**Background**

Laboratories and instrument makers need a vacuum source to back turbomolecular pumps and to evacuate freeze dryers, drying ovens and analytical instruments. The product is a two-stage, oil-sealed rotary vane vacuum pump with an electric motor. It stands on a bench or on the floor and runs for weeks unattended.

**Goals**

- Pumping speed of at least 25 m³/h on a 50 Hz supply.
- Ultimate pressure below 0.005 mbar.
- Able to pump water vapour without collecting it in the oil. The user adjusts this by hand, and the setting stays where it is left.
- If the power fails, no oil may run back into the vacuum system.
- Oil level readable from outside. Oil is filled and drained without dismantling the pump.
- No outside surface above 75 °C in continuous running, in a room at 15 to 40 °C.

**Constraints**

- Volume: 3,000 a year.
- Size: at most 650 mm long, 200 mm wide and 310 mm high, without supply cable and plug.
- Mass: at most 50 kg. The pump is lifted by one hoist hook, and its lifting point must bear three times the weight.
- Supply: 400 V, 50 Hz, three-phase. The motor is a standard IEC flange motor that can be replaced, protected to IP54.
- Inlet: KF 25 flange (ISO 2861), removable, on a G1 thread in the pump.
- Exhaust: a connection for hose of 15 mm bore, removable, on a G3/4 thread in the pump. The exhaust line may stand at up to 0.4 bar gauge.
- The pump must stand free, and must also accept M8 bolts into a bench.
- It handles air and water vapour, and runs on mineral vacuum pump oil.

---

**How much pump, and how much motor**

1. *Displacement.* A vane pump never fills completely. I choose 378 cm³ a turn at 1,440 rpm: 378 × 1,440 × 60 gives about 33 m³/h, so 25 m³/h needs 77% filling.
2. *Power.* Isothermal compression takes most power when the inlet stands at outlet pressure divided by e. With 0.4 bar back pressure that is 0.0091 m³/s × 140,000 Pa / 2.72 = 470 W. A 0.75 kW four-pole motor leaves 280 W for friction and compression heat, and gives 750 / 151 = 5 N m.

**One line from motor to oil box**

3. *Direct drive.* Motor, housing and oil box lie in line. With a belt, the 168 mm motor beside the 112 mm wide stators makes 280 mm of width, against 200 allowed. Above the 146 mm high stators it makes 314 mm before any feet, against 310. A two-pole motor would halve the pump, but spin presses the blades outward four times as hard per millimetre of length, which is wrong for weeks unattended.
4. *Unequal stages.* Both stages use a 90 mm bore and a 71.9 mm rotor set 9 mm off centre. The first is 100 mm long, the second 25 mm. Equal stages would add 75 mm and take the pump from 589 to 664 mm, over the limit. The price is that the second stage cannot swallow everything at high inlet pressure, so two relief flaps let the surplus out between the stages.

**Gaps that only oil can close**

5. *An iron cartridge.* The rotor clears the bore by 0.07 mm at the top, and the first stage has 0.08 mm of end play in all. Bores cut straight into an aluminium body would save pieces, but over 100 mm and 45 K aluminium outgrows the steel rotor by 11 × 10⁻⁶ × 100 × 45 = 0.05 mm. Cast iron grows nearly as steel does. Five plates and stators are stacked on dowels, with an O-ring in each joint, and drawn together by four M8 screws.
6. *Blades.* Two phenolic laminate blades per stage are pushed apart by springs. A first-stage blade weighs about 42 g and presses with 0.042 × 0.035 × 151² = 34 N at full reach. Steel would press nearly six times as hard.
7. *Flaps under oil.* Exhaust and relief flaps are fluoroelastomer, in wells along the cartridge's top. The middle plate's rim, at 81 mm, is the weir, so 11 mm of oil stands over the valve seats at 70 mm. A sheet baffle above turns the gas and sheds oil.

**Oil that must arrive clean and stop at once**

8. *Degassed oil for the first stage.* Oil carries air, which would spoil the ultimate pressure. A 0.5 mm jet sprays it across the passage between the stages, where the second stage draws the air out. A cup then feeds the first stage.
9. *Shut-off.* A small vane pump on the rotor's tail lifts a 9 mm valve piston by oil pressure. When the shaft stops, a spring puts its rubber ball back on the 2.5 mm feed hole. This needs no power, so it works in a power failure.
10. *Shaft.* Two lip seals face each other with oil from the trough between them.

**Vapour and heat**

11. *Gas ballast.* Air let into the second stage carries vapour out before it condenses. A tapered needle on an M10 × 1 spindle opens from shut to 7.7 mm² in six turns. O-ring drag holds the setting.
12. *Cooling.* A 110 mm fan on the pump shaft draws air through slots in the motor adaptor and a shroud with a 76 mm eye. It blows under two side covers and along twelve fins on each side of the oil box.

**Standing and hanging**

13. *Runners.* Two 40 × 20 mm steel tubes have rubber feet and, in their sloped ends, 9 mm holes for bench bolts. They reach forward under the oil box, with the front feet 167 mm ahead of the housing. Without motor and adaptor the filled pump's mass centre lies an estimated 70 mm ahead of the housing: feet at 67 mm would leave it balancing, these leave 97 mm. Each front foot then carries about 106 N, which loads its tube with 106 × 167 / 1,150 = 15 MPa.
14. *Lifting eye.* An M10 eye bolt to DIN 580 stands in a boss of the housing, 33 mm behind the oil box joint, over the filled pump's estimated mass centre. On the motor adaptor, at 114 mm, it would let the pump hang oil box down by some 27 degrees. Three times the weight is 42 × 9.81 × 3 = 1,240 N, or 126 kg, and the bolt is rated for 230 kg. The boss, 24 mm wide and 25 mm deep, taken alone as a beam from the front wall, sees 1,240 × 33 / 2,500 = 16 MPa, against a yield of about 90 as cast.

**Making it at 3,000 a year**

- Oil box and bezel: pressure die-cast A380, which suits fins and 4 mm walls. They need draft, and cored lugs and bosses.
- Housing and motor adaptor: gravity die-cast A356, with 9 and 7 mm walls and stock on the machined faces.
- Stators, plates and pump cover: sand-cast iron, milled, bored and ground.
- Rotors: turned C45, slotted, hardened and ground.
- Blades: milled from laminate.
- Spindle, bush, inlet adaptor, valve poppet and piston: turned.
- Plugs, nozzle, knob, fan and oil pump blade: injection moulded, with even walls.
- Coupling hubs: sintered. Cushion and feet: moulded rubber.
- Covers, shroud, baffle and flap clamps: laser cut, and bent where needed.
- Gasket, flaps and felts: die cut. Runners: sawn tube. Sight glass: cut from borosilicate sheet. Springs: coiled.
- Bought: frame 80 B14 motor, starter plug with overload trip, lifting eye bolt, seals, O-rings, jet, meshes, keys, dowels and screws.

**Order of assembly**

1. Press one shaft seal into the housing and one into the front plate.
2. Stack the cartridge on the front plate: first rotor and stator, middle plate with check valve, second rotor and stator, end plate. Tighten the ties and check that it turns freely.
3. Add oil pump, oil valve, cover and flaps.
4. Screw the cartridge to the housing as a unit, then fit the baffle.
5. Fit key, fan, hub, cushion and shroud.
6. Join motor, adaptor and second hub, and offer them up on two long dowels.
7. Slide gasket and oil box over the cartridge.
8. Fit lifting eye, ballast valve, ports, plugs, covers, runners and feet. Fill and test.

**Check against the brief**

- Pumping speed 25 m³/h: to be tested.
- Ultimate pressure 0.005 mbar: to be tested.
- Water vapour: to be tested. The hand setting has stops at both ends; that vibration doesn't shift it between them has to be tested too.
- No oil return: missed while the ballast is open; with the ballast shut, to be tested. If the pump stops with the ballast open, air enters the second stage and can leak back, so the user should close the ballast first. In a power failure nobody can, and the air may carry oil with it, so a spring-shut solenoid valve, fed with the motor, must close the ballast's air way. Its seat, its place within the 200 mm of width, its coil and its wiring have to be worked out.
- Oil service: met, with two level marks, a filler and a drain. The box floor's draft falls away from the drain, so the last oil needs a block under the motor end.
- 75 °C surface: to be tested.
- Size: met, 589 × 174 × 290 mm, against 650 × 200 × 310 allowed.
- Mass: met, 42 kg of the 50 allowed.
- Lifting at three times the weight: to be tested, by a proof load on eye bolt and housing together. An error of 5 mm in the estimated mass centre tilts the hanging pump by 2 degrees. Without its motor the pump would hang oil box down, by about 34 degrees, so it must not be lifted by the eye then.
- Supply and motor: met, 400 V, IP54, standard flange.
- Ports: met, KF 25 on G1 and 15 mm on G3/4.
- Weeks unattended on mineral oil: not shown yet. The seals are NBR or FKM, which resist the oil, but wear of blades and seal lips, and the loss of oil, have to be measured in an endurance run before release.
- Exhaust at 0.4 bar: the pressure on the gasket's opening gives 0.04 × 128 × 202 = 1,030 N, or 260 N a screw. Running at this pressure is to be tested.
- Free standing and bench bolts: met, with the bolts passed up through the bench and the nuts on top, since the oil box leaves only about 25 mm above the front holes. With the motor removed, the pump still stands on its own feet, its mass centre about 97 mm behind the front ones.

To the buyer: the model that follows has no solenoid valve in the ballast's air way. I will not release the pump until it has one.

design.py (build123d, millimetres) builds the pieces and their assembly, and ends with product, the parts list, where each made piece names the folder of its shop programs. Its other words: bodies: what moves as one, the first standing still; joins: how the copies of a body hold; joints: a tree, each at 0 in the pose drawn; holds_by: the pair that keeps a setting, or hand, or load; stops: copies that meet at the end of a range; followers: pushed along until they touch; springs: their two ends; cables: drawn only; order: each copy with the way it comes from, and how far; show: about six seconds of the product at work; comes_out: pulls right out; pushed: stays until it is moved on; limbs: a latch, tab or flap that bends as part of its piece; yearly: how many are made in a year; spec: the ratings, loads, sizes and flows of such a product. Part 1 of 3:

FILE: design.py
"""Two-stage oil-sealed rotary vane vacuum pump, 28 m3/h.

Pieces that lie on the shaft are drawn with Z along it, toward the oil box, and Y upward from it.
"""

from math import cos, radians, sin, tan

from build123d import *


X, Y, Z = Vector(1, 0, 0), Vector(0, 1, 0), Vector(0, 0, 1)
CENTRE = [(0, 0)]
LOW, HIGH = (Align.CENTER, Align.CENTER, Align.MIN), (Align.CENTER, Align.CENTER, Align.MAX)

# Threads: major diameter, pitch, tap drill
M5, M6, M8, M10, M10_FINE, M24_FINE = (5, 0.8, 4.2), (6, 1, 5), (8, 1.25, 6.8), (10, 1.5, 8.5), (10, 1, 9), (24, 1.5, 22.5)
G3_8, G3_4, G1 = (16.66, 1.337, 15.25), (26.44, 1.814, 24.5), (33.25, 2.309, 30.75)  # ISO 228
CLEAR_M5, CLEAR_M6, CLEAR_M8, WASHER_T = 5.5, 6.6, 9, 1.6
M5_DEPTH, M8_DEPTH = 10, 18
DOWEL_D, DOWEL_L, DOWEL_DEPTH = 6, 12, 6.5
SQUEEZE = 0.8  # rubber as fitted, against its free thickness
CORD, GROOVE_W = 2, 2.5  # O-rings that lie in face grooves
GROOVE_DEPTH = SQUEEZE * CORD
SEAL_LEAD, BEARING_LEAD, LEAD_ANGLE = 1.2, 0.8, 30  # chamfers at the mouths of seal seats and bearings

# Body: the section that oil box flange, covers and motor adaptor share
AXIS = 126
HALF_W, TOP, BOTTOM, CORNER, WAIST = 84, 119, -95, 9, 78
MIDDLE = (TOP + BOTTOM) / 2
BODY_BOLTS = [(x, MIDDLE + y) for x in (-75, 75) for y in (-93, 93)]
GASKET_T = 1

# Central housing and motor adaptor
HOUSING_L, HOUSING_WALL, ADAPTOR_L, ADAPTOR_WALL, DIE_STOCK, DIE_DRAFT = 111, 9, 20, 7, 1.5, 1
PORT_X, PORT_Z, BOSS_L = 48, -61, 88
RAIL = -98
NOSE_D, NOSE_L, NOSE_SEAT_L, SEAL_SEAT_L, SEAL_BOSS_L = 52, 13, 17, 8.5, 28
MOUNTS = [(-48, -58), (48, -58), (0, 87)]  # screws that hold the cartridge, metal on metal
SUMP, SUMP_L = [(53, -88, 4), (53, -70, 5), (37, -62, 10)], 106  # right half of a pocket that holds 0.25 l of the oil
DUCT, DUCT_D, DUCT_L, DUCT_RING_L, DUCT_RING_W = (39, 74), 22, 76, 30, 33
INLET_THREAD_L, INLET_BORE_L, RING_SEAT_D, THROAT_D, THROAT_L = 22.5, 26, 40, 24, 51
MESH_D, MESH_T, MESH_DEPTH, CLIP_T = 28, 1, 30.5, 1.2
FRAME_DOWELS, FRAME_DOWEL_L, FRAME_DOWEL_OUT = [(-62, -88), (62, -88)], 24, 16  # they pick up before the coupling's jaws
SPIGOT_D, SPIGOT_L, MOTOR_FLANGE_D = 80, 3, 120  # IEC 80 B14
MOTOR_BOLTS = [(50 * cos(radians(a)), 50 * sin(radians(a))) for a in range(45, 360, 90)]
COUNTERBORE_D, COUNTERBORE_L = 14, 8.5
EYE, EYE_BOSS_L, EYE_THREAD_L = (0, TOP, -33), 46, 18  # over the filled pump's mass centre
EYE_BORE, EYE_ROD, EYE_H, EYE_COLLAR_D, EYE_SHANK = 25, 9.5, 45, 25, 17  # DIN 580, M10
COVER_L, COVER_T, COVER_CURL, COVER_SCREW_Z = HOUSING_L - 1, 1.5, 75, -HOUSING_L / 2
COVER_SCREW_Y = (100.5, -79)
SIDE = HALF_W - COVER_T

# Runners
RUNNER_W, RUNNER_H, RUNNER_WALL, RUNNER_X, RUNNER_MITRE = 40, 20, 1.5, 63, 55
RUNNER_FROM, RUNNER_TO, BENCH_HOLE_IN = -218, 268, 9
RUNNER_BOLT_Y, KEY_HOLE_D = (32, 78), 15
FOOT_Y, FOOT_D, FOOT_STEM, FOOT_H = (-167, 233), 19, 8, AXIS + RAIL - RUNNER_H  # the pump stands on them without its motor too

# Oil box
BOX_L, BOX_HALF_W, BOX_LOW, BOX_WALL, BOX_STOCK = 218, 66.5, -92, 4, 0.5
ROOM_HALF_W, ROOM_LOW, ROOM_HIGH, LUG_T, FRAME_H = 63, -88, 107, 15, 1.2
FIN_ROOT, FIN_TOP, FIN_PITCH, FINS, SHORT_FIN_L = 67, 91, 14.6, 12, 182
FIN_LOW = FIN_TOP - (FINS - 1) * FIN_PITCH
TRAY_FLOOR, PAD_Y = 110, 113
PORT_THREAD_L = 14
PAD_LOW = PAD_Y - PORT_THREAD_L
OUTLET, FILLER = (-40, PAD_Y, 193.5), (40, PAD_Y, 193.5)
NICHE_W, NICHE_DEPTH, NICHE_TOP = 38, 11, -62.5
DRAIN = (0, -77, BOX_L - NICHE_DEPTH - BOX_STOCK)
PORT_SEAT, DRAIN_SEAT = (33, 2), (22, 1.6)  # O-ring seats: diameter, depth
DRAIN_THREAD_L, PLUG_T, FILLER_D, DRAIN_D, RIB_H = 9, 3.5, 36, 25, 11.5
NOZZLE_D, NOZZLE_H, NOZZLE_AF, NOZZLE_HEX_H = 15, 40, 35, 17
SIGHT_X, BEZEL_W, BEZEL_L, SIGHT_SCREW = -42, 34.5, 144, 62.5
WINDOW_W, WINDOW_L = 10, 88
BEZEL_T, BEZEL_SEAT, GLASS_W, GLASS_T, GLASS_GAP, GLASS_RING_W = 9, 3, 24, 3, 0.2, 18
GLASS_ROOM, GLASS_GROOVE = GLASS_T + 2 * GLASS_GAP, GROOVE_DEPTH - GLASS_GAP
SIGHT_FLOOR = BOX_L - BEZEL_T
SIGHT_SCREWS = [(SIGHT_X, -SIGHT_SCREW), (SIGHT_X, SIGHT_SCREW)]
LEVEL_MARKS = (32, -35.5)

# Pumping cartridge: 378 cm3 a turn, 32.6 m3/h at 1440 rpm
BORE_D, OFFSET, PLAY, TOP_GAP, BLADE_PLAY = 90, 9, 0.05, 0.07, 0.08
BORE_AT = [(0, -OFFSET)]
ROTOR_D = BORE_D - 2 * (OFFSET + TOP_GAP)
HV_END_PLAY, LV_END_PLAY = 0.08, 0.06
FRONT_T, HV_L, MIDDLE_T, LV_L, END_T, PUMP_COVER_T = 20, 100, 24, 25, 19, 8
STACK_W, STACK_R, STACK_LUG, STACK_SHOULDER, STACK_TOP, SAND_STOCK = 112, 55, -49, 58, 82, 2.5
FRONT_W, FRONT_LOW, FRONT_TOP, END_TOP = 122, -67, 98, 95
TIES, TIE_DEPTH = [(x, y) for x in (-48, 48) for y in (-41, 48)], 14
DOWELS = [(-40, 62), (40, 62)]
STAGE_RING_R, STAGE_RING_TOP = 49, 64
INLET_PORT, INLET_PORT_W, HV_PORT_L, LV_PORT_L = [(22, 50), (31, 11)], 20, 35, 12
OUTLET_PORT, OUTLET_PORT_W, OUTLET_PORT_L = [(-22, 52), (-16, 28), (-29, 20)], 16, 25
TRANSFER, TRANSFER_W = [(-24, 54), (24, 54)], 12
JOURNAL_D, TAIL_D, SEAL_D, SEAL_OD, SEAL_T, SHAFT_D = 30, 24, 25, 40, 7, 19
FRONT_JOURNAL_L, SEAL_TRACK_L, REAR_JOURNAL_L, TONGUE_W, TONGUE_L = 24, 26, 15, 8, 7
SLOT_W, SLOT_OVER, BLADE_H, BLADE_TIP_R = 8.5, 0.2, 38, 12
SPRING_HOLE_D, SPRING_HOLE_L, PIN_D, PIN_L = 5, 12, 3, 32
HV_SPRINGS, LV_SPRINGS = (15, 50, 85), (6.5, 18.5)
BLADE_SPRING = (4.6, 0.5, BORE_D - 2 * (BLADE_H - SPRING_HOLE_L))  # outside, wire, fitted length

# Exhaust and relief flaps lie in one trough along the top, which the oil pump's surplus keeps full
TROUGH_FROM, TROUGH_TO, TROUGH_FLOOR, TROUGH_HOLE_Y = -34, 18, 73.5, 77
HV_WELLS, LV_WELLS = (25, 55), (LV_L / 2,)
WELL_FROM, WELL_TO, WELL_W, WELL_FLOOR, WELL_R = -33, 15, 19, 70, 5.5
EXHAUST_X, EXHAUST_D, EXHAUST_L, FLAP_SCREW_X = -18, 10, 43, 4
EXHAUST_POCKET = [(EXHAUST_X, 36), OUTLET_PORT[-1]]  # leads the second stage's gas to its hole
FLAP_W, FLAP_T, FLAP_REACH, FLAP_TAIL, FLAP_ROOT, FLAP_LIFT = 18, 2, 32, 10, 9, 14
CLAMP_T, CLAMP_TAIL, CLAMP_LEG, CLAMP_BEND, SPACER_D = 1.5, 8, 20, 15, 12
BAFFLE_SCREWS = [(32, STACK_TOP, z) for z in (50, 88)]
BAFFLE_T, BAFFLE_R, BAFFLE_FROM, BAFFLE_TO = 1, 1, 4, HV_L + MIDDLE_T + LV_L - 0.5
BAFFLE_PATH = [(42, 0.5), (21, 0.5), (21, 13), (-50, 13), (-50, 1)]  # middle of the sheet, from the stator's top

# Oil pump, 1.1 cm3 a turn, oil ways and valves
OIL_BORE_D, OIL_OFFSET, OIL_DEPTH, OIL_SLOT_W, OIL_BLADE_L, OIL_BLADE_PLAY = 28.1, 2, 5, 4, 28, 0.15
OIL_BORE_AT = [(-0.15, -OIL_OFFSET), (0.15, -OIL_OFFSET)]  # bored twice, so that the blade spans it at every angle
GALLERY, GALLERY_D, DISTRIBUTOR = (0, 42), 5, (0, 52)
OIL_WAY, OIL_WAY_W, OIL_WAY_DEPTH = [GALLERY, (0, 10)], 3, 1.5
JET_D, JET_L, CUP_W, CUP_L = 0.5, 5, 6, 12
STRAINER, STRAINER_D, STRAINER_T, STRAINER_HOLE_D = (20, -71), 18, 3, 14
PICK_UP = [(35, -83.5, 8), (5, -83.5, 8)]  # lower corners of the leg that reaches down to the sump's floor
SUCTION, DELIVERY = [(10, 3), (20, 3), STRAINER], [(-10, 3), (-20, 3), (-20, DISTRIBUTOR[1]), (-13, DISTRIBUTOR[1])]
CHANNEL_W, CHANNEL_DEPTH = 6, 4
PUMP_COVER_SCREWS = [(x, y) for x in (-29, 29) for y in (-22, 48)]
VALVE_D, VALVE_L, POPPET_HEAD, POPPET_AF, POPPET_STEM_D, POPPET_LIFT = 9, 12, 4, 7, 4, 2
PISTON_SEAT, PISTON_LIFT, PISTON_NOSE, PISTON_POCKET = 4, 3.5, (6, 0.8, 3.5), (6.5, 6)
PISTON_D, PISTON_L = VALVE_D - 0.1, END_T - PISTON_SEAT - PISTON_LIFT
BALL_D, BALL_Z, BALL_SOCKET_D, FEED_D = 4, 1.5, 3.8, 2.5
SUPPLY, SUPPLY_WAY, SUPPLY_D, SUPPLY_L = (-17, DISTRIBUTOR[1], END_T), Vector(1, 0, -1).normalized(), 3, 19
SPILL, SPILL_D, SPILL_W, SPILL_EDGE = (0, TROUGH_HOLE_Y), 7, 4, PISTON_SEAT + PISTON_NOSE[2] + 1
SEAL_FEED, SEAL_FEED_W, SEAL_FEED_DEPTH = [(-8, TROUGH_HOLE_Y), (-8, 26), (-6, 20)], 6, 4  # from the trough to the room between the shaft seals
TAIL_SEAL_OD, TAIL_SEAL_T, TAIL_SEAL_Z, TAIL_CLIP_D = 32, 4, 2.8, 33
OIL_SPRING, CHECK_SPRING = (6, 0.4, PISTON_POCKET[1] + PISTON_LIFT), (6, 0.4, VALVE_L - POPPET_HEAD)

KNOB_D, KNOB_H, KNOB_RIBS, KNOB_WALL, KNOB_Z = 45.5, 23.5, 5, 2.5, 2.5
STEM_FROM, SOCKET_L = 11.5, 8.5
BUSH_D, BUSH_T, BUSH_NECK_D, BUSH_AF, BUSH_H, BUSH_THREAD_L = 40, 2, 26, 22, 10, 11.5
BUSH_TAP_L = BUSH_THREAD_L + 3.5
VALVE_FLOOR, HEAD_D, HEAD_TOP, TURNS = -20, 16, -7, 6
SEAT_D, NEEDLE_D, NEEDLE_TIP_D, NEEDLE_L, NEEDLE_SEAT = 4, 3.8, 2.4, 8, (11, 1.6)  # the gap grows evenly to 7.7 mm2 in six turns
STEM_D, STEM_FLAT, STEM_TOP = 8, 3, KNOB_Z + KNOB_H - KNOB_WALL
HEAD_GROOVE = (12.6, -11, -8.4)  # diameter, from, to
BALLAST_GALLERY = (-35, 34)
INLET_WAY, BALLAST_WAY, BALLAST_WAY_W, BALLAST_WAY_DEPTH = [DUCT, INLET_PORT[0]], [(-DUCT[0], DUCT[1]), BALLAST_GALLERY], 5, 4
BALLAST_ENTRY, ENTRY_W, ENTRY_DEPTH = [BALLAST_GALLERY, (-41, 0)], 4, 3  # opens after the blade has cut the inlet off
AIR_IN, AIR_D, AIR_L, FELT_D, FELT_T, FELT_DEPTH = Vector(-SIDE, 100.5, -69), 4, 30, 14, 3, 12  # behind the side cover
AIR_SLOT, AIR_SLOT_W, AIR_SLOT_DEPTH = [(AIR_IN.Y, AIR_IN.Z), (86, AIR_IN.Z)], 6, 2

# Inlet adaptor: KF 25 (ISO 2861) on G1
KF_D, KF_RECESS_D, KF_RECESS_L, KF_EDGE, KF_BACK = 40, 26.2, 2.5, 3, 15
INLET_H, INLET_NECK_D, COLLAR_D, COLLAR_H, COLLAR_AF, COLLAR_LIP, INLET_SHANK = 21.5, 30, 44, 10, 34, 1.5, 15
INLET_RELIEF = (-5.2, -1.6)  # above it a shoulder backs the O-ring against the vacuum

# Drive
MOTOR_SHAFT_L, KEY_W, KEY_L, KEY_SEAT, KEY_END = 40, 6, 32, 6, 4  # DIN 6885
HUB_D, HUB_L, JAW_L, JAW_BORE, JAW_GAP, CUSHION_LEG, CUSHION_T = 52, 30, 14, 26, 16, 8.5, 13
HUB_BORE = SHAFT_D + 0.02
FAN_D, FAN_BLADES, FAN_H, FAN_BORE = 110, 12, 24, SHAFT_D - 0.08
SHROUD_T, SHROUD_EYE_D, SHROUD_POSTS = 1.5, 76, [(x, y) for x in (-64, 64) for y in (-36, 36)]
TERMINALS, GLAND_Z, GLAND_L, CABLE_D = (0, 92, -87), 17, 25, 10
STARTER_W, STARTER_L, STARTER_X, STARTER_Y = 64, 100, 130, 120
MOTOR_Y = HOUSING_L + ADAPTOR_L
SHAFT_END_Y = MOTOR_Y - MOTOR_SHAFT_L - JAW_GAP

# Where each piece begins along the product's y; the front plate lies on the housing, at 0
Y_BOX = -SQUEEZE * GASKET_T
Y_HV = -FRONT_T
Y_MIDDLE = Y_HV - HV_L
Y_LV = Y_MIDDLE - MIDDLE_T
Y_END = Y_LV - LV_L
Y_PUMP_COVER = Y_END - END_T
Y_FAN = Y_HV + FRONT_JOURNAL_L + SEAL_TRACK_L
Y_SHROUD = Y_FAN + FAN_H + 2
WELLS = [(Y_HV, z) for z in HV_WELLS] + [(Y_LV, z) for z in LV_WELLS]
SHAFT_L = SHAFT_END_Y - Y_HV
KEYWAY_Z = -SHAFT_L + KEY_END + KEY_L / 2 + 6


def at(points, z):
    return [(x, y, z) for x, y in points]


def outline(*corners):
    """A face from corners (x, y) or (x, y, radius)."""
    turn = sum(a[0] * b[1] - a[1] * b[0] for a, b in zip(corners, corners[1:] + corners[:1]))
    with BuildSketch() as sketch:
        Polygon(*[c[:2] for c in corners[::1 if turn > 0 else -1]], align=None)
        for r in sorted({c[2] for c in corners if len(c) > 2}):
            fillet([v for v in sketch.vertices() if any(c[2:] == (r,) and abs(v.X - c[0]) + abs(v.Y - c[1]) < 1e-4 for c in corners)], r)
    return sketch.face()


def mirrored(corners):
    return [(-x, *rest) for x, *rest in reversed(corners)]


def symmetric(*half):
    """An outline from its right half."""
    return outline(*half, *mirrored(half))


def panel(x0, x1, y0, y1, r):
    return outline((x0, y0, r), (x1, y0, r), (x1, y1, r), (x0, y1, r))


def disc(x, y, d):
    return Face(Wire.make_circle(d / 2, Plane((x, y, 0))))


def track(path, width):
    """What a round cutter sweeps along a path."""
    with BuildSketch() as sketch:
        for a, b in zip(path, path[1:]):
            SlotCenterPoint((Vector(a) + Vector(b)) / 2, b, width)
    return sketch.face()


def drafted(face, z0, z1, angle=0):
    """The face, set at z0 and drawn to z1, narrowing by the angle."""
    way = Z * abs(z1 - z0)
    solid = Solid.extrude_taper(face, way, angle) if angle else Solid.extrude(face, way)
    return Pos(Z=z0) * (solid if z1 > z0 else solid.mirror(Plane.XY))


def upright(face, y0, y1, angle=0):
    """The same for a face in plan (x, z), drawn from y0 to y1."""
    return Rot(X=90) * drafted(face, -y0, -y1, angle)


def cut(*solids):
    add(list(solids), mode=Mode.SUBTRACT)


def holes(mouths, out, d, depth):
    cut(*[Solid.make_cylinder(d / 2, depth, Plane(mouth, z_dir=-out)) for mouth in mouths])


def tapped(mouths, out, thread, depth):
    d, pitch, drill = thread
    holes(mouths, out, d, depth)
    holes(mouths, out, drill, depth + 2 * pitch)


def dowel_holes(mouths, out, depth=DOWEL_DEPTH):
    holes(mouths, out, DOWEL_D, depth)
    holes(mouths, out, DOWEL_D - 0.2, depth + 1)


def lead_in(z, out, d, depth):
    """A chamfer at the mouth of a bore on the shaft's axis."""
    cut(Solid.make_cone(d / 2 + depth * tan(radians(LEAD_ANGLE)), d / 2, depth, Plane((0, 0, z), z_dir=-out)))


def grown(face, by):
    return Face(face.outer_wire().offset_2d(by))


def ring_groove(face, z0, z1):
    """The groove of an O-ring that follows the face's outline."""
    cut(drafted(grown(face, GROOVE_W / 2) - grown(face, -GROOVE_W / 2), z0, z1))


def turned(profile):
    """Revolves corners (diameter, z) about Z."""
    with BuildSketch(Plane.XZ) as section:
        Polygon(*[(d / 2, z) for d, z in profile], align=None)
    revolve(section.sketch, Axis.Z)


def flats(across, z0, z1):
    cut(*[drafted(outline((s * across / 2, -30), (s * 40, -30), (s * 40, 30), (s * across / 2, 30)), z0, z1) for s in (-1, 1)])


def flange_outline():
    return symmetric((HALF_W, BOTTOM, CORNER), (HALF_W, FIN_LOW + 1), (WAIST, FIN_LOW + 2), (WAIST, FIN_TOP - 2), (HALF_W, FIN_TOP - 1), (HALF_W, TOP, CORNER))


# ---------------------------------------------------------------- oil box

def port_boss():
    """Carries a port's thread below the roof, and keeps the oil on the roof from its mouth."""
    x, _, z = FILLER
    plan = outline((x - 15.8, z - 16.5, 15), (x + 15.8, z - 16.5, 15), (x + 16.8, BOX_L), (x - 16.8, BOX_L))
    return drafted(panel(0, HALF_W, PAD_LOW - 0.5, TOP, 4), BOX_L, z - 18, 1.2) & upright(plan, PAD_LOW - 2, TOP)


def box_room():
    """The inside of the oil box, which the die's core forms."""
    with BuildPart() as room:
        add(drafted(panel(-ROOM_HALF_W, ROOM_HALF_W, ROOM_LOW, ROOM_HIGH, 6), -1, BOX_L - BOX_WALL, 0.65))
        fillet(room.edges().group_by(Axis.Z)[-1], 2)
        add(drafted(panel(2.8 - FIN_ROOT, FIN_ROOT - 2.8, FIN_LOW - 1, FIN_TOP + 1, 4), -1, BOX_L - BOX_WALL, 0.55))  # wider behind the fins
        add(drafted(panel(-1 - ROOM_HALF_W, ROOM_HALF_W + 1, 80, TOP - 5, 4), -1, 17, 2))  # follows the top as far as the tray
        cut(drafted(panel(-HALF_W, SIGHT_X + 22, -77, 77, 6), BOX_L, SIGHT_FLOOR - BOX_WALL - BOX_STOCK, 3))
        cut(*[drafted(disc(x, y, 13), BOX_L, SIGHT_FLOOR - 13.5, 3) for x, y in SIGHT_SCREWS])
        cut(port_boss(), port_boss().mirror(Plane.YZ))
        cut(drafted(panel(-NICHE_W / 2 - 5, NICHE_W / 2 + 5, -110, NICHE_TOP + 4, 14), BOX_L, DRAIN[2] - BOX_WALL, 5))
        cut(drafted(disc(*DRAIN[:2], 28), BOX_L, DRAIN[2] - DRAIN_THREAD_L, 3))
    return room.part


def box_fins():
    """The finned wall of the right side."""
    comb = []
    for k in range(FINS):
        y = FIN_LOW + k * FIN_PITCH
        comb += [(FIN_ROOT, y - 3, 3), (HALF_W, y - 1.3, 1), (HALF_W, y + 1.3, 1), (FIN_ROOT, y + 3, 3)]
    comb[0], comb[-1] = (61.5, FIN_LOW - 3.6), (61.5, FIN_TOP + 3.6)
    with BuildPart() as fins:
        add(drafted(outline(*comb), 0, BOX_L + FRAME_H))
        plan = outline((60, 0), (WAIST, 0), (WAIST, 5), (HALF_W + 1, 22), (HALF_W + 1, BOX_L - 1, 11), (60, BOX_L + FRAME_H))
        add(upright(plan, BOTTOM, TOP), mode=Mode.INTERSECT)
        cut(upright(outline((HALF_W + 1, SHORT_FIN_L - 8), (HALF_W + 1, BOX_L + 5), (FIN_ROOT, BOX_L + 5), (FIN_ROOT, SHORT_FIN_L + 6)), BOTTOM, FIN_LOW + FIN_PITCH / 2))
    return fins.part


def box_tray():
    """The spill tray in the top, with a raised pad under each port."""
    with BuildPart() as tray:
        add(upright(symmetric((63.4, 21, 4), (61.5, BOX_L - 3, 4)), TOP + 1, TRAY_FLOOR, 4))
        fillet(tray.edges().group_by(Axis.Y)[0], 2)
        for x, _, z in (OUTLET, FILLER):
            cut(upright(panel(*sorted((x / 2 - x / 20, 2 * x)), z - 22, BOX_L + 20, 16), TRAY_FLOOR - 1, PAD_Y, 10))
    return tray.part


def port_moat(x, z):
    """Cores out the port's boss, behind the tray's rim."""
    return upright(panel(x - 12.5, x + 12.5, z, BOX_L - 3.6, 2), PAD_Y, PAD_LOW + 5, 3) - upright(disc(x, z, FILLER_D + 1.5), PAD_LOW, PAD_Y, 3)


def box_brow():
    """The bead across the end face, arched below."""
    with BuildSketch() as brow:
        with BuildLine():
            ThreePointArc((-ROOM_HALF_W, FIN_TOP - 3.5), (0, FIN_TOP), (ROOM_HALF_W, FIN_TOP - 3.5))
            Polyline((ROOM_HALF_W, FIN_TOP - 3.5), (ROOM_HALF_W, FIN_TOP + 3.5), (-ROOM_HALF_W, FIN_TOP + 3.5), (-ROOM_HALF_W, FIN_TOP - 3.5))
        make_face()
    return brow.face()


def box_casting():
    with BuildPart() as box:
        add(drafted(panel(-BOX_HALF_W, BOX_HALF_W, BOX_LOW, TOP - 0.2, 6), 0, BOX_L, 0.55))
        fillet(box.edges().group_by(Axis.Z)[-1], 2.5)
        add(drafted(flange_outline(), -BOX_STOCK, 8))
        for x, y in BODY_BOLTS:  # corner lugs
            y0, y1 = (FIN_TOP - 1, TOP) if y > 0 else (BOTTOM, FIN_LOW + 1)
            x0, x1, edge = x * 60 / 75, x * HALF_W / 75, (y1 if y > 0 else y0)
            add(drafted(outline((x0, y0 + y1 - edge), (x1, y0 + y1 - edge), (x1, edge, CORNER), (x0, edge)), 0, LUG_T, 1.5))
        add(upright(symmetric((WAIST, 0), (WAIST, 8), (FIN_ROOT - 1, 11)), FIN_LOW, FIN_TOP))
        fins = box_fins()
        add([fins, fins.mirror(Plane.YZ)])
        add(drafted(box_brow(), BOX_L - 1, BOX_L + FRAME_H - 0.3, 10))
        pad = Plane.YZ * drafted(panel(BOX_LOW + 5, BOX_LOW + 16, BOX_L - 22, BOX_L - 2, 2), ROOM_HALF_W - 1, BOX_HALF_W - 0.7, 10)  # on each lower corner
        add([pad, pad.mirror(Plane.YZ)])
        cut(box_room(), box_tray(), *[port_moat(x, z) for x, _, z in (OUTLET, FILLER)])
        cut(drafted(panel(-NICHE_W / 2 - 1, NICHE_W / 2 + 1, -110, NICHE_TOP, 11), BOX_L, BOX_L - NICHE_DEPTH, 5))
        cut(drafted(panel(-NICHE_W / 2 - 2.5, NICHE_W / 2 + 2.5, -110, NICHE_TOP + 1.5, 12.5), BOX_L, BOX_L - 2, 45))
        cut(drafted(Pos(SIGHT_X, 0) * bezel_outline(0.8), BOX_L, SIGHT_FLOOR + BOX_STOCK, 3))
        cut(drafted(panel(SIGHT_X - 6, SIGHT_X + 6, -BEZEL_L / 2 - 2.8, 0, 1), BOX_L, BOX_L - 3, 6))  # notch to prise the bezel out
        cut(drafted(Pos(SIGHT_X, 0) * window(WINDOW_W + 1), SIGHT_FLOOR + 1, SIGHT_FLOOR - BOX_WALL - 1, 5))
        cut(drafted(panel(-6, 56, -21, 72, 5), BOX_L, BOX_L - 0.5, 20))  # recess for the rating label
        cut(*[drafted(disc(x, y, M5[2] - 0.4), SIGHT_FLOOR + 1, SIGHT_FLOOR + 1 - M5_DEPTH, 3) for x, y in SIGHT_SCREWS])
        cut(*box_pins(), *flange_cores())
    return box.part


def box_pins():
    """Cored holes of outlet and filler, with their O-ring seats, and of the drain."""
    ports = [upright(disc(x, z, PORT_SEAT[0]), PAD_Y, PAD_Y - PORT_SEAT[1], 6) + upright(disc(x, z, G3_4[2] - 0.8), PAD_Y, PAD_LOW - 2, 2) for x, _, z in (OUTLET, FILLER)]
    return [*ports, drafted(disc(*DRAIN[:2], G3_8[2] - 0.8), DRAIN[2] + 1, DRAIN[2] - DRAIN_THREAD_L - 1, 3)]


def flange_cores():
    """Screw holes, and pockets that keep the flange and its lugs thin."""
    grooves = [drafted(track([(s * 72, MIDDLE - 84), (s * 72, MIDDLE + 84)], 5.5), -1, 4.5, 6) for s in (-1, 1)]
    pockets = [drafted(track([(x * 0.92, y + dy), (x * 1.03, y + dy)], 5), -1, LUG_T - 4, 4) for x, y in BODY_BOLTS for dy in (-9, 9)]
    return [*grooves, *pockets, *[drafted(disc(x, y, CLEAR_M8 - 0.5), -1, LUG_T + 1, 2.5) for x, y in BODY_BOLTS]]


def make_oil_box():
    with BuildPart() as box:
        add(box_casting())
        split(bisect_by=Plane.XY)
        holes(at(BODY_BOLTS, 0), -Z, CLEAR_M8, LUG_T)
        holes([OUTLET, FILLER], Y, G3_4[0], PAD_Y - PAD_LOW + 2)
        holes([DRAIN], -Z, DRAIN_D + 1, BOX_STOCK)
        holes([DRAIN], Z, *DRAIN_SEAT)
        holes([DRAIN], Z, G3_8[0], DRAIN_THREAD_L + 4)
        cut(drafted(Pos(SIGHT_X, 0) * bezel_outline(0.3), BOX_L, SIGHT_FLOOR))
        ring_groove(Pos(SIGHT_X, 0) * window(GLASS_RING_W), SIGHT_FLOOR, SIGHT_FLOOR - GLASS_GROOVE)
        tapped(at(SIGHT_SCREWS, SIGHT_FLOOR), Z, M5, M5_DEPTH - 1)
    return box.part


def window(width):
    return track([(0, (WINDOW_W - WINDOW_L) / 2), (0, (WINDOW_L - WINDOW_W) / 2)], width)


def make_sight_glass():
    with BuildPart() as glass:
        extrude(window(GLASS_W), GLASS_T)
    return glass.part


def bezel_outline(play=0):
    return panel(-BEZEL_W / 2 - play, BEZEL_W / 2 + play, -BEZEL_L / 2 - play, BEZEL_L / 2 + play, 4 + play)


def bezel_cores():
    """From the back: room of the glass, O-ring groove, window, screw holes and four pockets."""
    floor = GLASS_ROOM + GLASS_GROOVE
    groove = drafted(window(GLASS_RING_W + GROOVE_W + 0.1), GLASS_ROOM, floor, 5) - drafted(window(GLASS_RING_W - GROOVE_W + 0.1), floor, GLASS_ROOM, 5)
    screws = [drafted(disc(0, y, CLEAR_M5 + 0.5), 0, BEZEL_SEAT, 5) for _, y in SIGHT_SCREWS]
    pockets = [drafted(track([(x, y - 5), (x, y + 3)] if y > 0 else [(x, y + 5), (x, y - 3)], 5.5), 0, 5.5, 5) for x in (-11, 11) for _, y in SIGHT_SCREWS]
    return [drafted(window(GLASS_W + 1), 0, GLASS_ROOM, 5), groove, drafted(window(WINDOW_W + 0.9), 0, BEZEL_T - 2.5, 4), *screws, *pockets]


def make_bezel():
    """Lands on the box, and clamps the glass between two O-rings, so that it touches no metal."""
    with BuildPart() as bezel:
        add(drafted(bezel_outline(), 0, BEZEL_T, 1.6))
        cut(*bezel_cores(), drafted(window(WINDOW_W + 6), BEZEL_T, BEZEL_T - 2.5, 50))
        cut(*[drafted(disc(0, y, 10), BEZEL_T, BEZEL_SEAT, 4) for _, y in SIGHT_SCREWS])
        with Locations(*[(0, y, BEZEL_T) for y in LEVEL_MARKS]):
            Box(BEZEL_W, 1, 0.5, align=HIGH, mode=Mode.SUBTRACT)
    return bezel.part


def plug(thread, length, flange_d):
    with BuildPart() as part:
        d = thread[0]
        turned([(0, 0), (d - 7.4, 0), (d - 7, -length), (d - 2, -length), (d, 1 - length), (d, 0), (flange_d, 0), (flange_d - 0.2, PLUG_T - 0.8), (flange_d - 1.8, PLUG_T), (0, PLUG_T)])
        with BuildSketch(Plane.XY.offset(PLUG_T)):
            RectangleRounded(flange_d - 2.5, 4.4, 1.5)
        with BuildSketch(Plane.XY.offset(PLUG_T + RIB_H)):
            RectangleRounded(flange_d - 7, 3, 1.2)
        loft()
    return part.part


def make_filler_plug():
    return plug(G3_4, PORT_THREAD_L, FILLER_D)


def make_drain_plug():
    return plug(G3_8, DRAIN_THREAD_L, DRAIN_D)


def make_nozzle():
    d = G3_4[0]
    with BuildPart() as nozzle:
        with BuildSketch() as hexagon:
            RegularPolygon(NOZZLE_AF / 2, 6, major_radius=False)
            fillet(hexagon.vertices(), 7)
        extrude(amount=NOZZLE_HEX_H, taper=0.7)
        chamfer(nozzle.edges().group_by(Axis.Z)[-1], 1)
        cut(drafted(disc(0, 0, NOZZLE_AF - 5), NOZZLE_HEX_H, PLUG_T, 1.5))
        turned([(0, -PORT_THREAD_L), (d - 2, -PORT_THREAD_L), (d, 1 - PORT_THREAD_L), (d, 0), (NOZZLE_D + 0.5, 1), (NOZZLE_D - 0.2, NOZZLE_H - 1), (NOZZLE_D - 1.6, NOZZLE_H), (0, NOZZLE_H)])
        cut(drafted(disc(0, 0, d - 6.5), -PORT_THREAD_L, 0, 1), drafted(disc(0, 0, NOZZLE_D - 3.8), 0, NOZZLE_H, 0.6))
    return nozzle.part


def gasket_window():
    return panel(-ROOM_HALF_W - 1, ROOM_HALF_W + 1, ROOM_LOW, TOP - 5, 5)


def make_gasket():
    """A frame that comes off over the cartridge."""
    with BuildPart() as gasket:
        extrude(flange_outline() - gasket_window(), GASKET_T)
        holes(at(BODY_BOLTS, GASKET_T), Z, CLEAR_M8, GASKET_T)
    return gasket.part


# ---------------------------------------------------------------- frame

def housing_pockets():
    """Cored from the gasket face: inlet duct and its way down to the first stage, ballast chamber, two pockets, sump, seats of front plate and seal."""
    ducts = [drafted(disc(s * DUCT[0], DUCT[1], DUCT_D + 3), DIE_STOCK, -DUCT_L, 1.5) for s in (-1, 1)]
    lightening = [drafted(panel(*sorted((s * 32, s * 65)), 98.5, TOP - 6, 4), DIE_STOCK, -36, 2) for s in (-1, 1)]
    seats = [drafted(disc(0, 0, d - 2.5), DIE_STOCK, z, 2) for d, z in ((NOSE_D, DIE_STOCK - NOSE_SEAT_L), (SEAL_OD, DIE_STOCK - NOSE_SEAT_L - SEAL_SEAT_L), (JOURNAL_D, -SEAL_BOSS_L - 1))]
    return [*ducts, *lightening, *seats, drafted(track(INLET_WAY, INLET_PORT_W + 1), DIE_STOCK, -20, 2), drafted(symmetric(*SUMP), DIE_STOCK, -SUMP_L, DIE_DRAFT)]


def duct_ring():
    return track([(0, 0), (DUCT_RING_L, 0)], DUCT_RING_W)


def duct_ring_places():
    """One O-ring round the inlet's way, one round the ballast's."""
    return [Location(Plane(Vector(a), x_dir=Vector(b) - Vector(a), z_dir=Z)) for a, b in (INLET_WAY, BALLAST_WAY)]


def housing_pins():
    """Cored holes of inlet and ballast valve."""
    return [upright(disc(s * PORT_X, PORT_Z, d), TOP + 4, TOP - depth, 3) for s, d, depth in ((1, G1[2] - 3, INLET_BORE_L - 2), (-1, M24_FINE[2] - 3, -VALVE_FLOOR - 2))]


def housing_sections():
    """Upper deck, lower deck with the sump, and the two port bosses, as they leave the front wall."""
    wide, high = SIDE + 3, TOP + 3
    upper = symmetric((71, high, 5), (wide, high - 14.5, 5), (wide, 89, 4), (64, 89, 4), (64, 109, 4))
    lower = symmetric((50, BOTTOM, 2), (52, RAIL - 3, 3), (72, RAIL - 3, 3), (73, BOTTOM + 1, 2), (wide, -84, 5), (wide, -67, 4), (58, -67, 6), (39, -57, 12))
    return [upper, lower, *[outline((s * 19, 116), (s * 19, 56, 17), (s * 67, 56, 17), (s * 71, 116)) for s in (-1, 1)]]


def housing_casting():
    """Front wall, decks, port bosses and the posts of the fan's shroud; the sides are open to the covers."""
    wide, back = SIDE + 3, -HOUSING_L - DIE_STOCK
    with BuildPart() as housing:
        for section, end in zip(housing_sections(), (back, back, -BOSS_L, -BOSS_L)):
            add(drafted(section, DIE_STOCK, end, DIE_DRAFT))
        add(drafted(panel(-WAIST, WAIST, -86, 111, 3), DIE_STOCK, -HOUSING_WALL, DIE_DRAFT))
        add(drafted(disc(0, 0, NOSE_D + 18), 0, -SEAL_BOSS_L, 5))
        add([drafted(disc(x, y, 15), 0, -Y_SHROUD, 2) for x, y in SHROUD_POSTS])
        wall = housing.faces().filter_by(Plane.XY).filter_by_position(Axis.Z, -HOUSING_WALL - 0.1, -HOUSING_WALL + 0.1)[0]
        fillet(wall.edges().filter_by_position(Axis.X, 1 - WAIST, WAIST - 1), 2)
        add([drafted(plan, 0, -26, 2) for plan in (track(INLET_WAY, INLET_PORT_W + 13), *[disc(x, y, 21) for x, y in MOUNTS])])
        add(drafted(panel(-12, 12, TOP - 25, TOP - 5, 3), 0, -EYE_BOSS_L, 2))  # boss of the lifting eye
        for s in (-1, 1):  # rests of the covers
            add(drafted(outline((s * (WAIST - 1), MIDDLE - 9), (s * wide, MIDDLE, 1.5), (s * (WAIST - 1), MIDDLE + 9)), DIE_STOCK, -HOUSING_WALL + 1, DIE_DRAFT))
        cut(*housing_pockets(), *housing_pins())
    return housing.part


def make_housing():
    inlet, ballast = [(PORT_X, TOP, PORT_Z)], [(-PORT_X, TOP, PORT_Z)]
    with BuildPart() as housing:
        add(housing_casting())
        add(drafted(outline((-SIDE, RAIL), (SIDE, RAIL), (SIDE, TOP), (-SIDE, TOP)), 0, -HOUSING_L), mode=Mode.INTERSECT)
        # shaft: seat of the front plate, seat of the outer seal with the shoulder that backs it, oil feed
        for d, depth in ((NOSE_D, NOSE_SEAT_L), (SEAL_OD, NOSE_SEAT_L + SEAL_SEAT_L), (JOURNAL_D, SEAL_BOSS_L)):
            holes(at(CENTRE, 0), Z, d, depth)
        lead_in(-NOSE_SEAT_L, Z, SEAL_OD, SEAL_LEAD)
        cut(drafted(track(SEAL_FEED[:2], SEAL_FEED_W), 0, -SEAL_FEED_DEPTH), drafted(track(SEAL_FEED[1:], SEAL_FEED_W), 0, 1 - NOSE_SEAT_L))
        tapped(at(BODY_BOLTS + MOUNTS, 0), Z, M8, M8_DEPTH)
        for place in duct_ring_places():
            ring_groove(place * duct_ring(), 0, -GROOVE_DEPTH)
        cut(drafted(track(BALLAST_WAY, BALLAST_WAY_W), 0, -BALLAST_WAY_DEPTH))
        tapped(at(BODY_BOLTS, -HOUSING_L), -Z, M8, M8_DEPTH)
        dowel_holes(at(FRAME_DOWELS, -HOUSING_L), -Z, FRAME_DOWEL_L - FRAME_DOWEL_OUT + 0.5)
        tapped(at(SHROUD_POSTS, -Y_SHROUD), -Z, M5, M5_DEPTH)
        tapped([(s * RUNNER_X, RAIL, -y) for s in (-1, 1) for y in RUNNER_BOLT_Y], -Y, M8, M8_DEPTH)
        tapped([EYE], Y, M10, EYE_THREAD_L)
        for s in (-1, 1):
            tapped([(s * SIDE, y, COVER_SCREW_Z) for y in COVER_SCREW_Y], s * X, M5, M5_DEPTH)
        # inlet: O-ring seat, G1, filter seat with its circlip groove, throat
        for d, depth in ((RING_SEAT_D, PORT_SEAT[1]), (G1[0], INLET_THREAD_L), (G1[2], INLET_BORE_L), (MESH_D, MESH_DEPTH), (THROAT_D, THROAT_L)):
            holes(inlet, Y, d, depth)
        holes([Vector(inlet[0]) - Y * (MESH_DEPTH - MESH_T)], -Y, MESH_D + 1.4, CLIP_T + 0.1)
        # ballast valve: thread of the bush, chamber, O-ring seat, needle hole
        for d, depth in ((M24_FINE[0], BUSH_TAP_L), (M24_FINE[2], -VALVE_FLOOR), (NEEDLE_SEAT[0], NEEDLE_SEAT[1] - VALVE_FLOOR), (SEAT_D, TOP - DUCT[1])):
            holes(ballast, Y, d, depth)
        # ballast filter: seat, air hole, circlip groove, slot under the cover
        holes([AIR_IN], -X, FELT_D, FELT_DEPTH)
        holes([AIR_IN + Y], -X, AIR_D, AIR_L)
        holes([AIR_IN + X * (FELT_DEPTH - 2 * FELT_T - MESH_T)], X, FELT_D + 0.6, 1.1)
        cut(Plane.YZ * drafted(track(AIR_SLOT, AIR_SLOT_W), -SIDE, AIR_SLOT_DEPTH - SIDE))
    return housing.part


def adaptor_room():
    with BuildPart() as room:
        add(drafted(symmetric((53, BOTTOM + 6, 4), (53, -68, 6), (WAIST, -68, 4), (WAIST, 92, 4), (62, 92, 6), (62, TOP - 6, 4)), DIE_STOCK, ADAPTOR_WALL - ADAPTOR_L, 2))
        fillet(room.edges().group_by(Axis.Z)[0], 2)
        with Locations(*[(x, y) for x in range(-36, 37, 12) for y in (-74, 73)], *[(x, y) for x in (-69, 69) for y in range(-50, 71, 24)]):  # air inlets of the fan
            add(drafted(track([(0, -6), (0, 6)], 7), ADAPTOR_WALL - ADAPTOR_L + 1, -ADAPTOR_L - DIE_STOCK, 3))
        add(drafted(disc(0, 0, SPIGOT_D - 3), 0, -ADAPTOR_L - DIE_STOCK, 2))
    return room.part


def adaptor_casting():
    with BuildPart() as adaptor:
        add(drafted(panel(-HALF_W, HALF_W, BOTTOM, TOP, CORNER), DIE_STOCK, -ADAPTOR_L - DIE_STOCK, DIE_DRAFT))
        cut(adaptor_room())
    return adaptor.part


def make_motor_adaptor():
    with BuildPart() as adaptor:
        add(adaptor_casting())
        split(bisect_by=Plane.XY, keep=Keep.BOTTOM)
        split(bisect_by=Plane.XY.offset(-ADAPTOR_L))
        holes(at(CENTRE, 0), Z, SPIGOT_D, ADAPTOR_L)
        holes(at(MOTOR_BOLTS, 0), Z, CLEAR_M6, ADAPTOR_L)
        holes(at(BODY_BOLTS, 0), Z, CLEAR_M8, ADAPTOR_L)
        holes(at(BODY_BOLTS, -ADAPTOR_L), -Z, COUNTERBORE_D, COUNTERBORE_L)
        dowel_holes(at(FRAME_DOWELS, 0), Z, FRAME_DOWEL_OUT + 0.5)
    return adaptor.part


def make_side_cover():
    """Lies on its outer face, X along the pump from the screws, Y upward from its middle; it fits either side turned end for end."""
    flat = (TOP - BOTTOM) / 2 - CORNER
    with BuildPart() as cover:
        Box(COVER_L, 2 * flat, COVER_T, align=LOW)
        for s, edge in zip((-1, 1), cover.faces().filter_by(Axis.Y).sort_by(Axis.Y)):
            revolve(edge, Axis((0, s * flat, CORNER), s * X), COVER_CURL)
        holes([(0, y - MIDDLE, 0) for y in COVER_SCREW_Y], -Z, CLEAR_M5, COVER_T)
    return cover.part


def make_runner():
    run = RUNNER_H * tan(radians(RUNNER_MITRE))
    with BuildPart() as runner:
        with BuildSketch(Plane.XZ.offset(-RUNNER_FROM)):
            with Locations((0, RUNNER_H / 2)):
                RectangleRounded(RUNNER_W, RUNNER_H, RUNNER_WALL + 0.5)
                RectangleRounded(RUNNER_W - 2 * RUNNER_WALL, RUNNER_H - 2 * RUNNER_WALL, 0.5, mode=Mode.SUBTRACT)
        extrude(amount=RUNNER_FROM - RUNNER_TO)
        with BuildSketch(Plane.YZ):
            Polygon((RUNNER_FROM, 0), (RUNNER_TO, 0), (RUNNER_TO - run, RUNNER_H), (RUNNER_FROM + run, RUNNER_H), align=None)
        extrude(amount=RUNNER_W, both=True, mode=Mode.INTERSECT)
        for y, d, depth in runner_holes():
            holes([(0, y, 0)], -Z, d, depth)
    return runner.part


def runner_holes():
    """From below: y, diameter, depth."""
    bench = [(y, CLEAR_M8, 5) for y in (RUNNER_FROM + BENCH_HOLE_IN, RUNNER_TO - BENCH_HOLE_IN)]
    return bench + [(y, FOOT_STEM, 5) for y in FOOT_Y] + [(y, CLEAR_M8, RUNNER_H + 1) for y in RUNNER_BOLT_Y] + [(y, KEY_HOLE_D, 5) for y in RUNNER_BOLT_Y]


def make_foot():
    """Its barbed stem snaps through the runner's wall."""
    with BuildPart() as foot:
        turned([(0, -FOOT_H), (FOOT_D - 4, -FOOT_H), (FOOT_D - 2, 1 - FOOT_H), (FOOT_D, 0), (FOOT_STEM, 0), (FOOT_STEM, RUNNER_WALL), (FOOT_STEM + 1.6, RUNNER_WALL), (FOOT_STEM + 1.6, RUNNER_WALL + 0.8), (FOOT_STEM - 2, RUNNER_WALL + 4), (0, RUNNER_WALL + 4)])
    return foot.part


# ---------------------------------------------------------------- inlet and ballast

def inlet_profile():
    """The outside, from the lower end up."""
    d, (r0, r1), back = G1[0], INLET_RELIEF, (KF_D - INLET_NECK_D) / 2 * tan(radians(KF_BACK))
    return [(d - 3.2, -INLET_SHANK), (d, 1.6 - INLET_SHANK), (d, r0), (d - 3.2, r0), (d - 3.2, r1), (d, r1), (d, 0), (COLLAR_D, 0), (COLLAR_D, COLLAR_H), (INLET_NECK_D, COLLAR_H),
            (INLET_NECK_D, INLET_H - KF_EDGE - back), (KF_D, INLET_H - KF_EDGE), (KF_D, INLET_H)]


def make_inlet_adaptor():
    with BuildPart() as adaptor:
        turned([(THROAT_D, -INLET_SHANK), *inlet_profile(), (KF_RECESS_D, INLET_H), (KF_RECESS_D, INLET_H - KF_RECESS_L), (THROAT_D, INLET_H - KF_RECESS_L)])
        flats(COLLAR_AF, COLLAR_LIP, COLLAR_H)
    return adaptor.part


def make_ballast_bush():
    """Its roof is the spindle's opening stop."""
    d, roof = M24_FINE[0], HEAD_TOP + TURNS * M10_FINE[1]
    with BuildPart() as bush:
        turned([(HEAD_D + 1, -BUSH_THREAD_L), (d - 2, -BUSH_THREAD_L), (d, 1 - BUSH_THREAD_L), (d, -3), (d - 2.2, -3), (d - 2.2, 0), (BUSH_D, 0), (BUSH_D, BUSH_T), (BUSH_NECK_D, BUSH_T),
                (BUSH_NECK_D, BUSH_H), (M10_FINE[0], BUSH_H), (M10_FINE[0], roof), (HEAD_D, roof), (HEAD_D, 0.5 - BUSH_THREAD_L)])
        flats(BUSH_AF, BUSH_T + 1, BUSH_H)
    return bush.part


def make_ballast_spindle():
    """Shut: the head lies on the chamber's floor and presses the O-ring that lies in the seat. The stem is knurled."""
    d, head, (groove, g0, g1) = M10_FINE[0], HEAD_D - 0.2, HEAD_GROOVE
    with BuildPart() as spindle:
        turned([(0, VALVE_FLOOR - NEEDLE_L), (NEEDLE_TIP_D, VALVE_FLOOR - NEEDLE_L), (NEEDLE_D, VALVE_FLOOR - 2), (NEEDLE_D, VALVE_FLOOR), (head, VALVE_FLOOR),
                (head, g0), (groove, g0), (groove, g1), (head, g1), (head, HEAD_TOP), (d - 1.6, HEAD_TOP), (d - 1.6, HEAD_TOP + 2), (d, HEAD_TOP + 2), (d, STEM_FROM - 0.7),
                (d - 1.4, STEM_FROM), (STEM_D, STEM_FROM), (STEM_D, STEM_TOP - 0.5), (STEM_D - 1, STEM_TOP), (0, STEM_TOP)])
        flats(2 * STEM_FLAT, STEM_FROM + 1, STEM_TOP)
    return spindle.part


def make_ballast_knob():
    ceiling = KNOB_H - KNOB_WALL
    hub = ceiling - SOCKET_L
    with BuildPart() as knob:
        add(drafted(disc(0, 0, KNOB_D), 0, KNOB_H, 0.7))
        fillet(knob.edges().group_by(Axis.Z)[-1], 1.5)
        with BuildPart(mode=Mode.PRIVATE) as ribs:
            with PolarLocations(KNOB_D / 2, KNOB_RIBS):
                add(drafted(panel(-3, 3, -6, 6, 1), 0, KNOB_H - 1.5, 0.7))
            add(drafted(disc(0, 0, KNOB_D + 2.4), 0, KNOB_H, 0.7), mode=Mode.INTERSECT)
        add(ribs.part)
        cut(drafted(disc(0, 0, KNOB_D - 2 * KNOB_WALL), 0, ceiling, 1))
        holes([(0, 0, KNOB_H)], Z, KNOB_D - 9, 0.4)  # recess for the label
        add(drafted(disc(0, 0, STEM_D + 5), ceiling, hub, 1))
        with BuildSketch(Plane.XY.offset(hub)):  # socket, 0.08 tight on the spindle's flats and knurl
            Circle(STEM_D / 2 - 0.04)
            Rectangle(2 * STEM_FLAT - 0.08, STEM_D, mode=Mode.INTERSECT)
        extrude(amount=SOCKET_L, mode=Mode.SUBTRACT)
    return knob.part


def make_felt():
    with BuildPart() as felt:
        Cylinder(FELT_D / 2, FELT_T, align=LOW)
    return felt.part


def make_poppet():
    """Seals on its flat face; the flats pass the ballast air, and the stem ends its lift."""
    length = VALVE_L - POPPET_LIFT
    with BuildPart() as poppet:
        turned([(0, 0), (VALVE_D - 0.15, 0), (VALVE_D - 0.15, POPPET_HEAD), (POPPET_STEM_D, POPPET_HEAD), (POPPET_STEM_D, length), (0, length)])
        flats(POPPET_AF, 0, POPPET_HEAD)
    return poppet.part


# ---------------------------------------------------------------- cartridge

def piston_profile():
    nose_d, tip, shoulder = PISTON_NOSE
    return [(nose_d, tip), (nose_d, shoulder), (PISTON_D, shoulder), (PISTON_D, PISTON_L)]


def make_oil_piston():
    """Spring and vacuum hold the rubber ball in its nose on the feed hole. Oil at 0.4 bar lifts it; after 1 mm the surplus spills."""
    with BuildPart() as piston:
        turned([(0, PISTON_NOSE[1]), *piston_profile(), (0, PISTON_L)])
        holes(at(CENTRE, 0), -Z, BALL_SOCKET_D, BALL_Z + BALL_D / 2)
        holes(at(CENTRE, PISTON_L), Z, *PISTON_POCKET)
    return piston.part


def flank(top):
    """The cartridge's right side, from its top down to the lug of the lower tie screw."""
    x = STACK_W / 2
    return [(x - (top - STACK_SHOULDER) * tan(radians(28)), top, 3), (x, STACK_SHOULDER, 12), (x, STACK_LUG, 8)]


def belly(slope):
    """The lowest corner, whose round follows the bore."""
    return 0, -OFFSET - STACK_R / cos(radians(slope)), STACK_R


def stack_section(top):
    side = [*flank(top), (39, STACK_LUG, 6)]
    trough = [(TROUGH_FROM, top, 2), (TROUGH_FROM + 1, TROUGH_FLOOR, 3), (TROUGH_TO - 1, TROUGH_FLOOR, 3), (TROUGH_TO, top, 2)]
    return outline(*side, belly(35), *mirrored(side), *trough)


def stator_section():
    return stack_section(STACK_TOP + SAND_STOCK)


def middle_section():
    """Its rim is the trough's weir."""
    return stack_section(STACK_TOP - 1)


def front_section():
    """The notches beside its ears vent the housing's sump."""
    side = [(FRONT_W / 2, FRONT_TOP, 10), (FRONT_W / 2, FRONT_LOW, 9), (39, FRONT_LOW, 5), (33, -55.5, 4)]
    return outline(*side, belly(20), *mirrored(side))

def end_section():
    """Its top shuts the end of trough and baffle."""
    low = -OFFSET - STACK_R
    return outline(*flank(END_TOP), (PICK_UP[0][0], STACK_LUG, 5), *PICK_UP, (PICK_UP[1][0], low, 4), (-17, low, 30), (-39, STACK_LUG, 6), *mirrored(flank(END_TOP)))


def pump_cover_section():
    x = PICK_UP[0][0]
    top = [(12, SPILL[1] + 10, 8), (x, 56, 10)]
    return outline(*top, *PICK_UP, (PICK_UP[1][0], -32, 6), (-x, -32, 8), *mirrored(top))


def stage_ring():
    """The line of the O-ring in each joint: round the bore, the ports and the galleries, inside the tie screws."""
    return symmetric((32, STAGE_RING_TOP, 12), (STAGE_RING_R, 24, 20), (STAGE_RING_R, -OFFSET - STAGE_RING_R, STAGE_RING_R - 0.5))


def iron_block(section, length, stock=0):
    """A sand casting parted at half its length, with stock on both faces."""
    with BuildPart() as block:
        extrude(section, length / 2 + stock, dir=Z)
        draft(block.faces().filter_by(Axis.Z, reverse=True), Plane.XY, 1)
        mirror(about=Plane.XY)
    return Pos(Z=length / 2) * block.part


def stack_holes(length, faces):
    holes(at(TIES, 0), -Z, CLEAR_M8, length)
    for z in faces:
        dowel_holes(at(DOWELS, z), Z if z else -Z)


def well_outline(z):
    return panel(WELL_FROM, WELL_TO, z - WELL_W / 2, z + WELL_W / 2, WELL_R)


def stator(length, port_l, wells):
    with BuildPart() as part:
        add(iron_block(stator_section(), length))
        split(bisect_by=Plane(Y * STACK_TOP, z_dir=-Y))
        holes(at(BORE_AT, 0), -Z, BORE_D, length)
        stack_holes(length, (0, length))
        ring_groove(stage_ring(), 0, GROOVE_DEPTH)
        ring_groove(stage_ring(), length, length - GROOVE_DEPTH)
        holes(at([GALLERY], 0), -Z, GALLERY_D, length)
        cut(drafted(track(INLET_PORT, INLET_PORT_W), 0, port_l))
        for z in wells:
            cut(upright(well_outline(z), STACK_TOP, WELL_FLOOR))
            holes([(EXHAUST_X, WELL_FLOOR, z)], Y, EXHAUST_D, EXHAUST_L)
            tapped([(FLAP_SCREW_X, WELL_FLOOR, z)], Y, M5, M5_DEPTH + 1)
    return part.part


def make_hv_stator():
    """Its gallery carries only degassed oil, which runs by its weight from the middle plate's cup to the front bearing."""
    with BuildPart() as part:
        add(stator(HV_L, HV_PORT_L, HV_WELLS))
        cut(drafted(track(OUTLET_PORT, OUTLET_PORT_W), HV_L, HV_L - OUTLET_PORT_L))
        holes(at([BALLAST_GALLERY], 0), -Z, GALLERY_D, HV_L)
        tapped(BAFFLE_SCREWS, Y, M5, M5_DEPTH + 1)
    return part.part


def make_lv_stator():
    """Pumped oil runs through its gallery to the middle bearing, and through a second hole to the jet."""
    with BuildPart() as part:
        add(stator(LV_L, LV_PORT_L, LV_WELLS))
        cut(drafted(track(EXHAUST_POCKET, EXHAUST_D), LV_L, LV_L / 2))
        holes(at([DISTRIBUTOR], 0), -Z, M5[2], LV_L)
        holes(at([DISTRIBUTOR], 0), -Z, M5[0], JET_L + 3)
    return part.part


def oil_way(path, z):
    """Feeds a bearing and the rotor's face, along the line where the rotor seals."""
    cut(drafted(track(path, OIL_WAY_W), z - OIL_WAY_DEPTH, z + OIL_WAY_DEPTH))
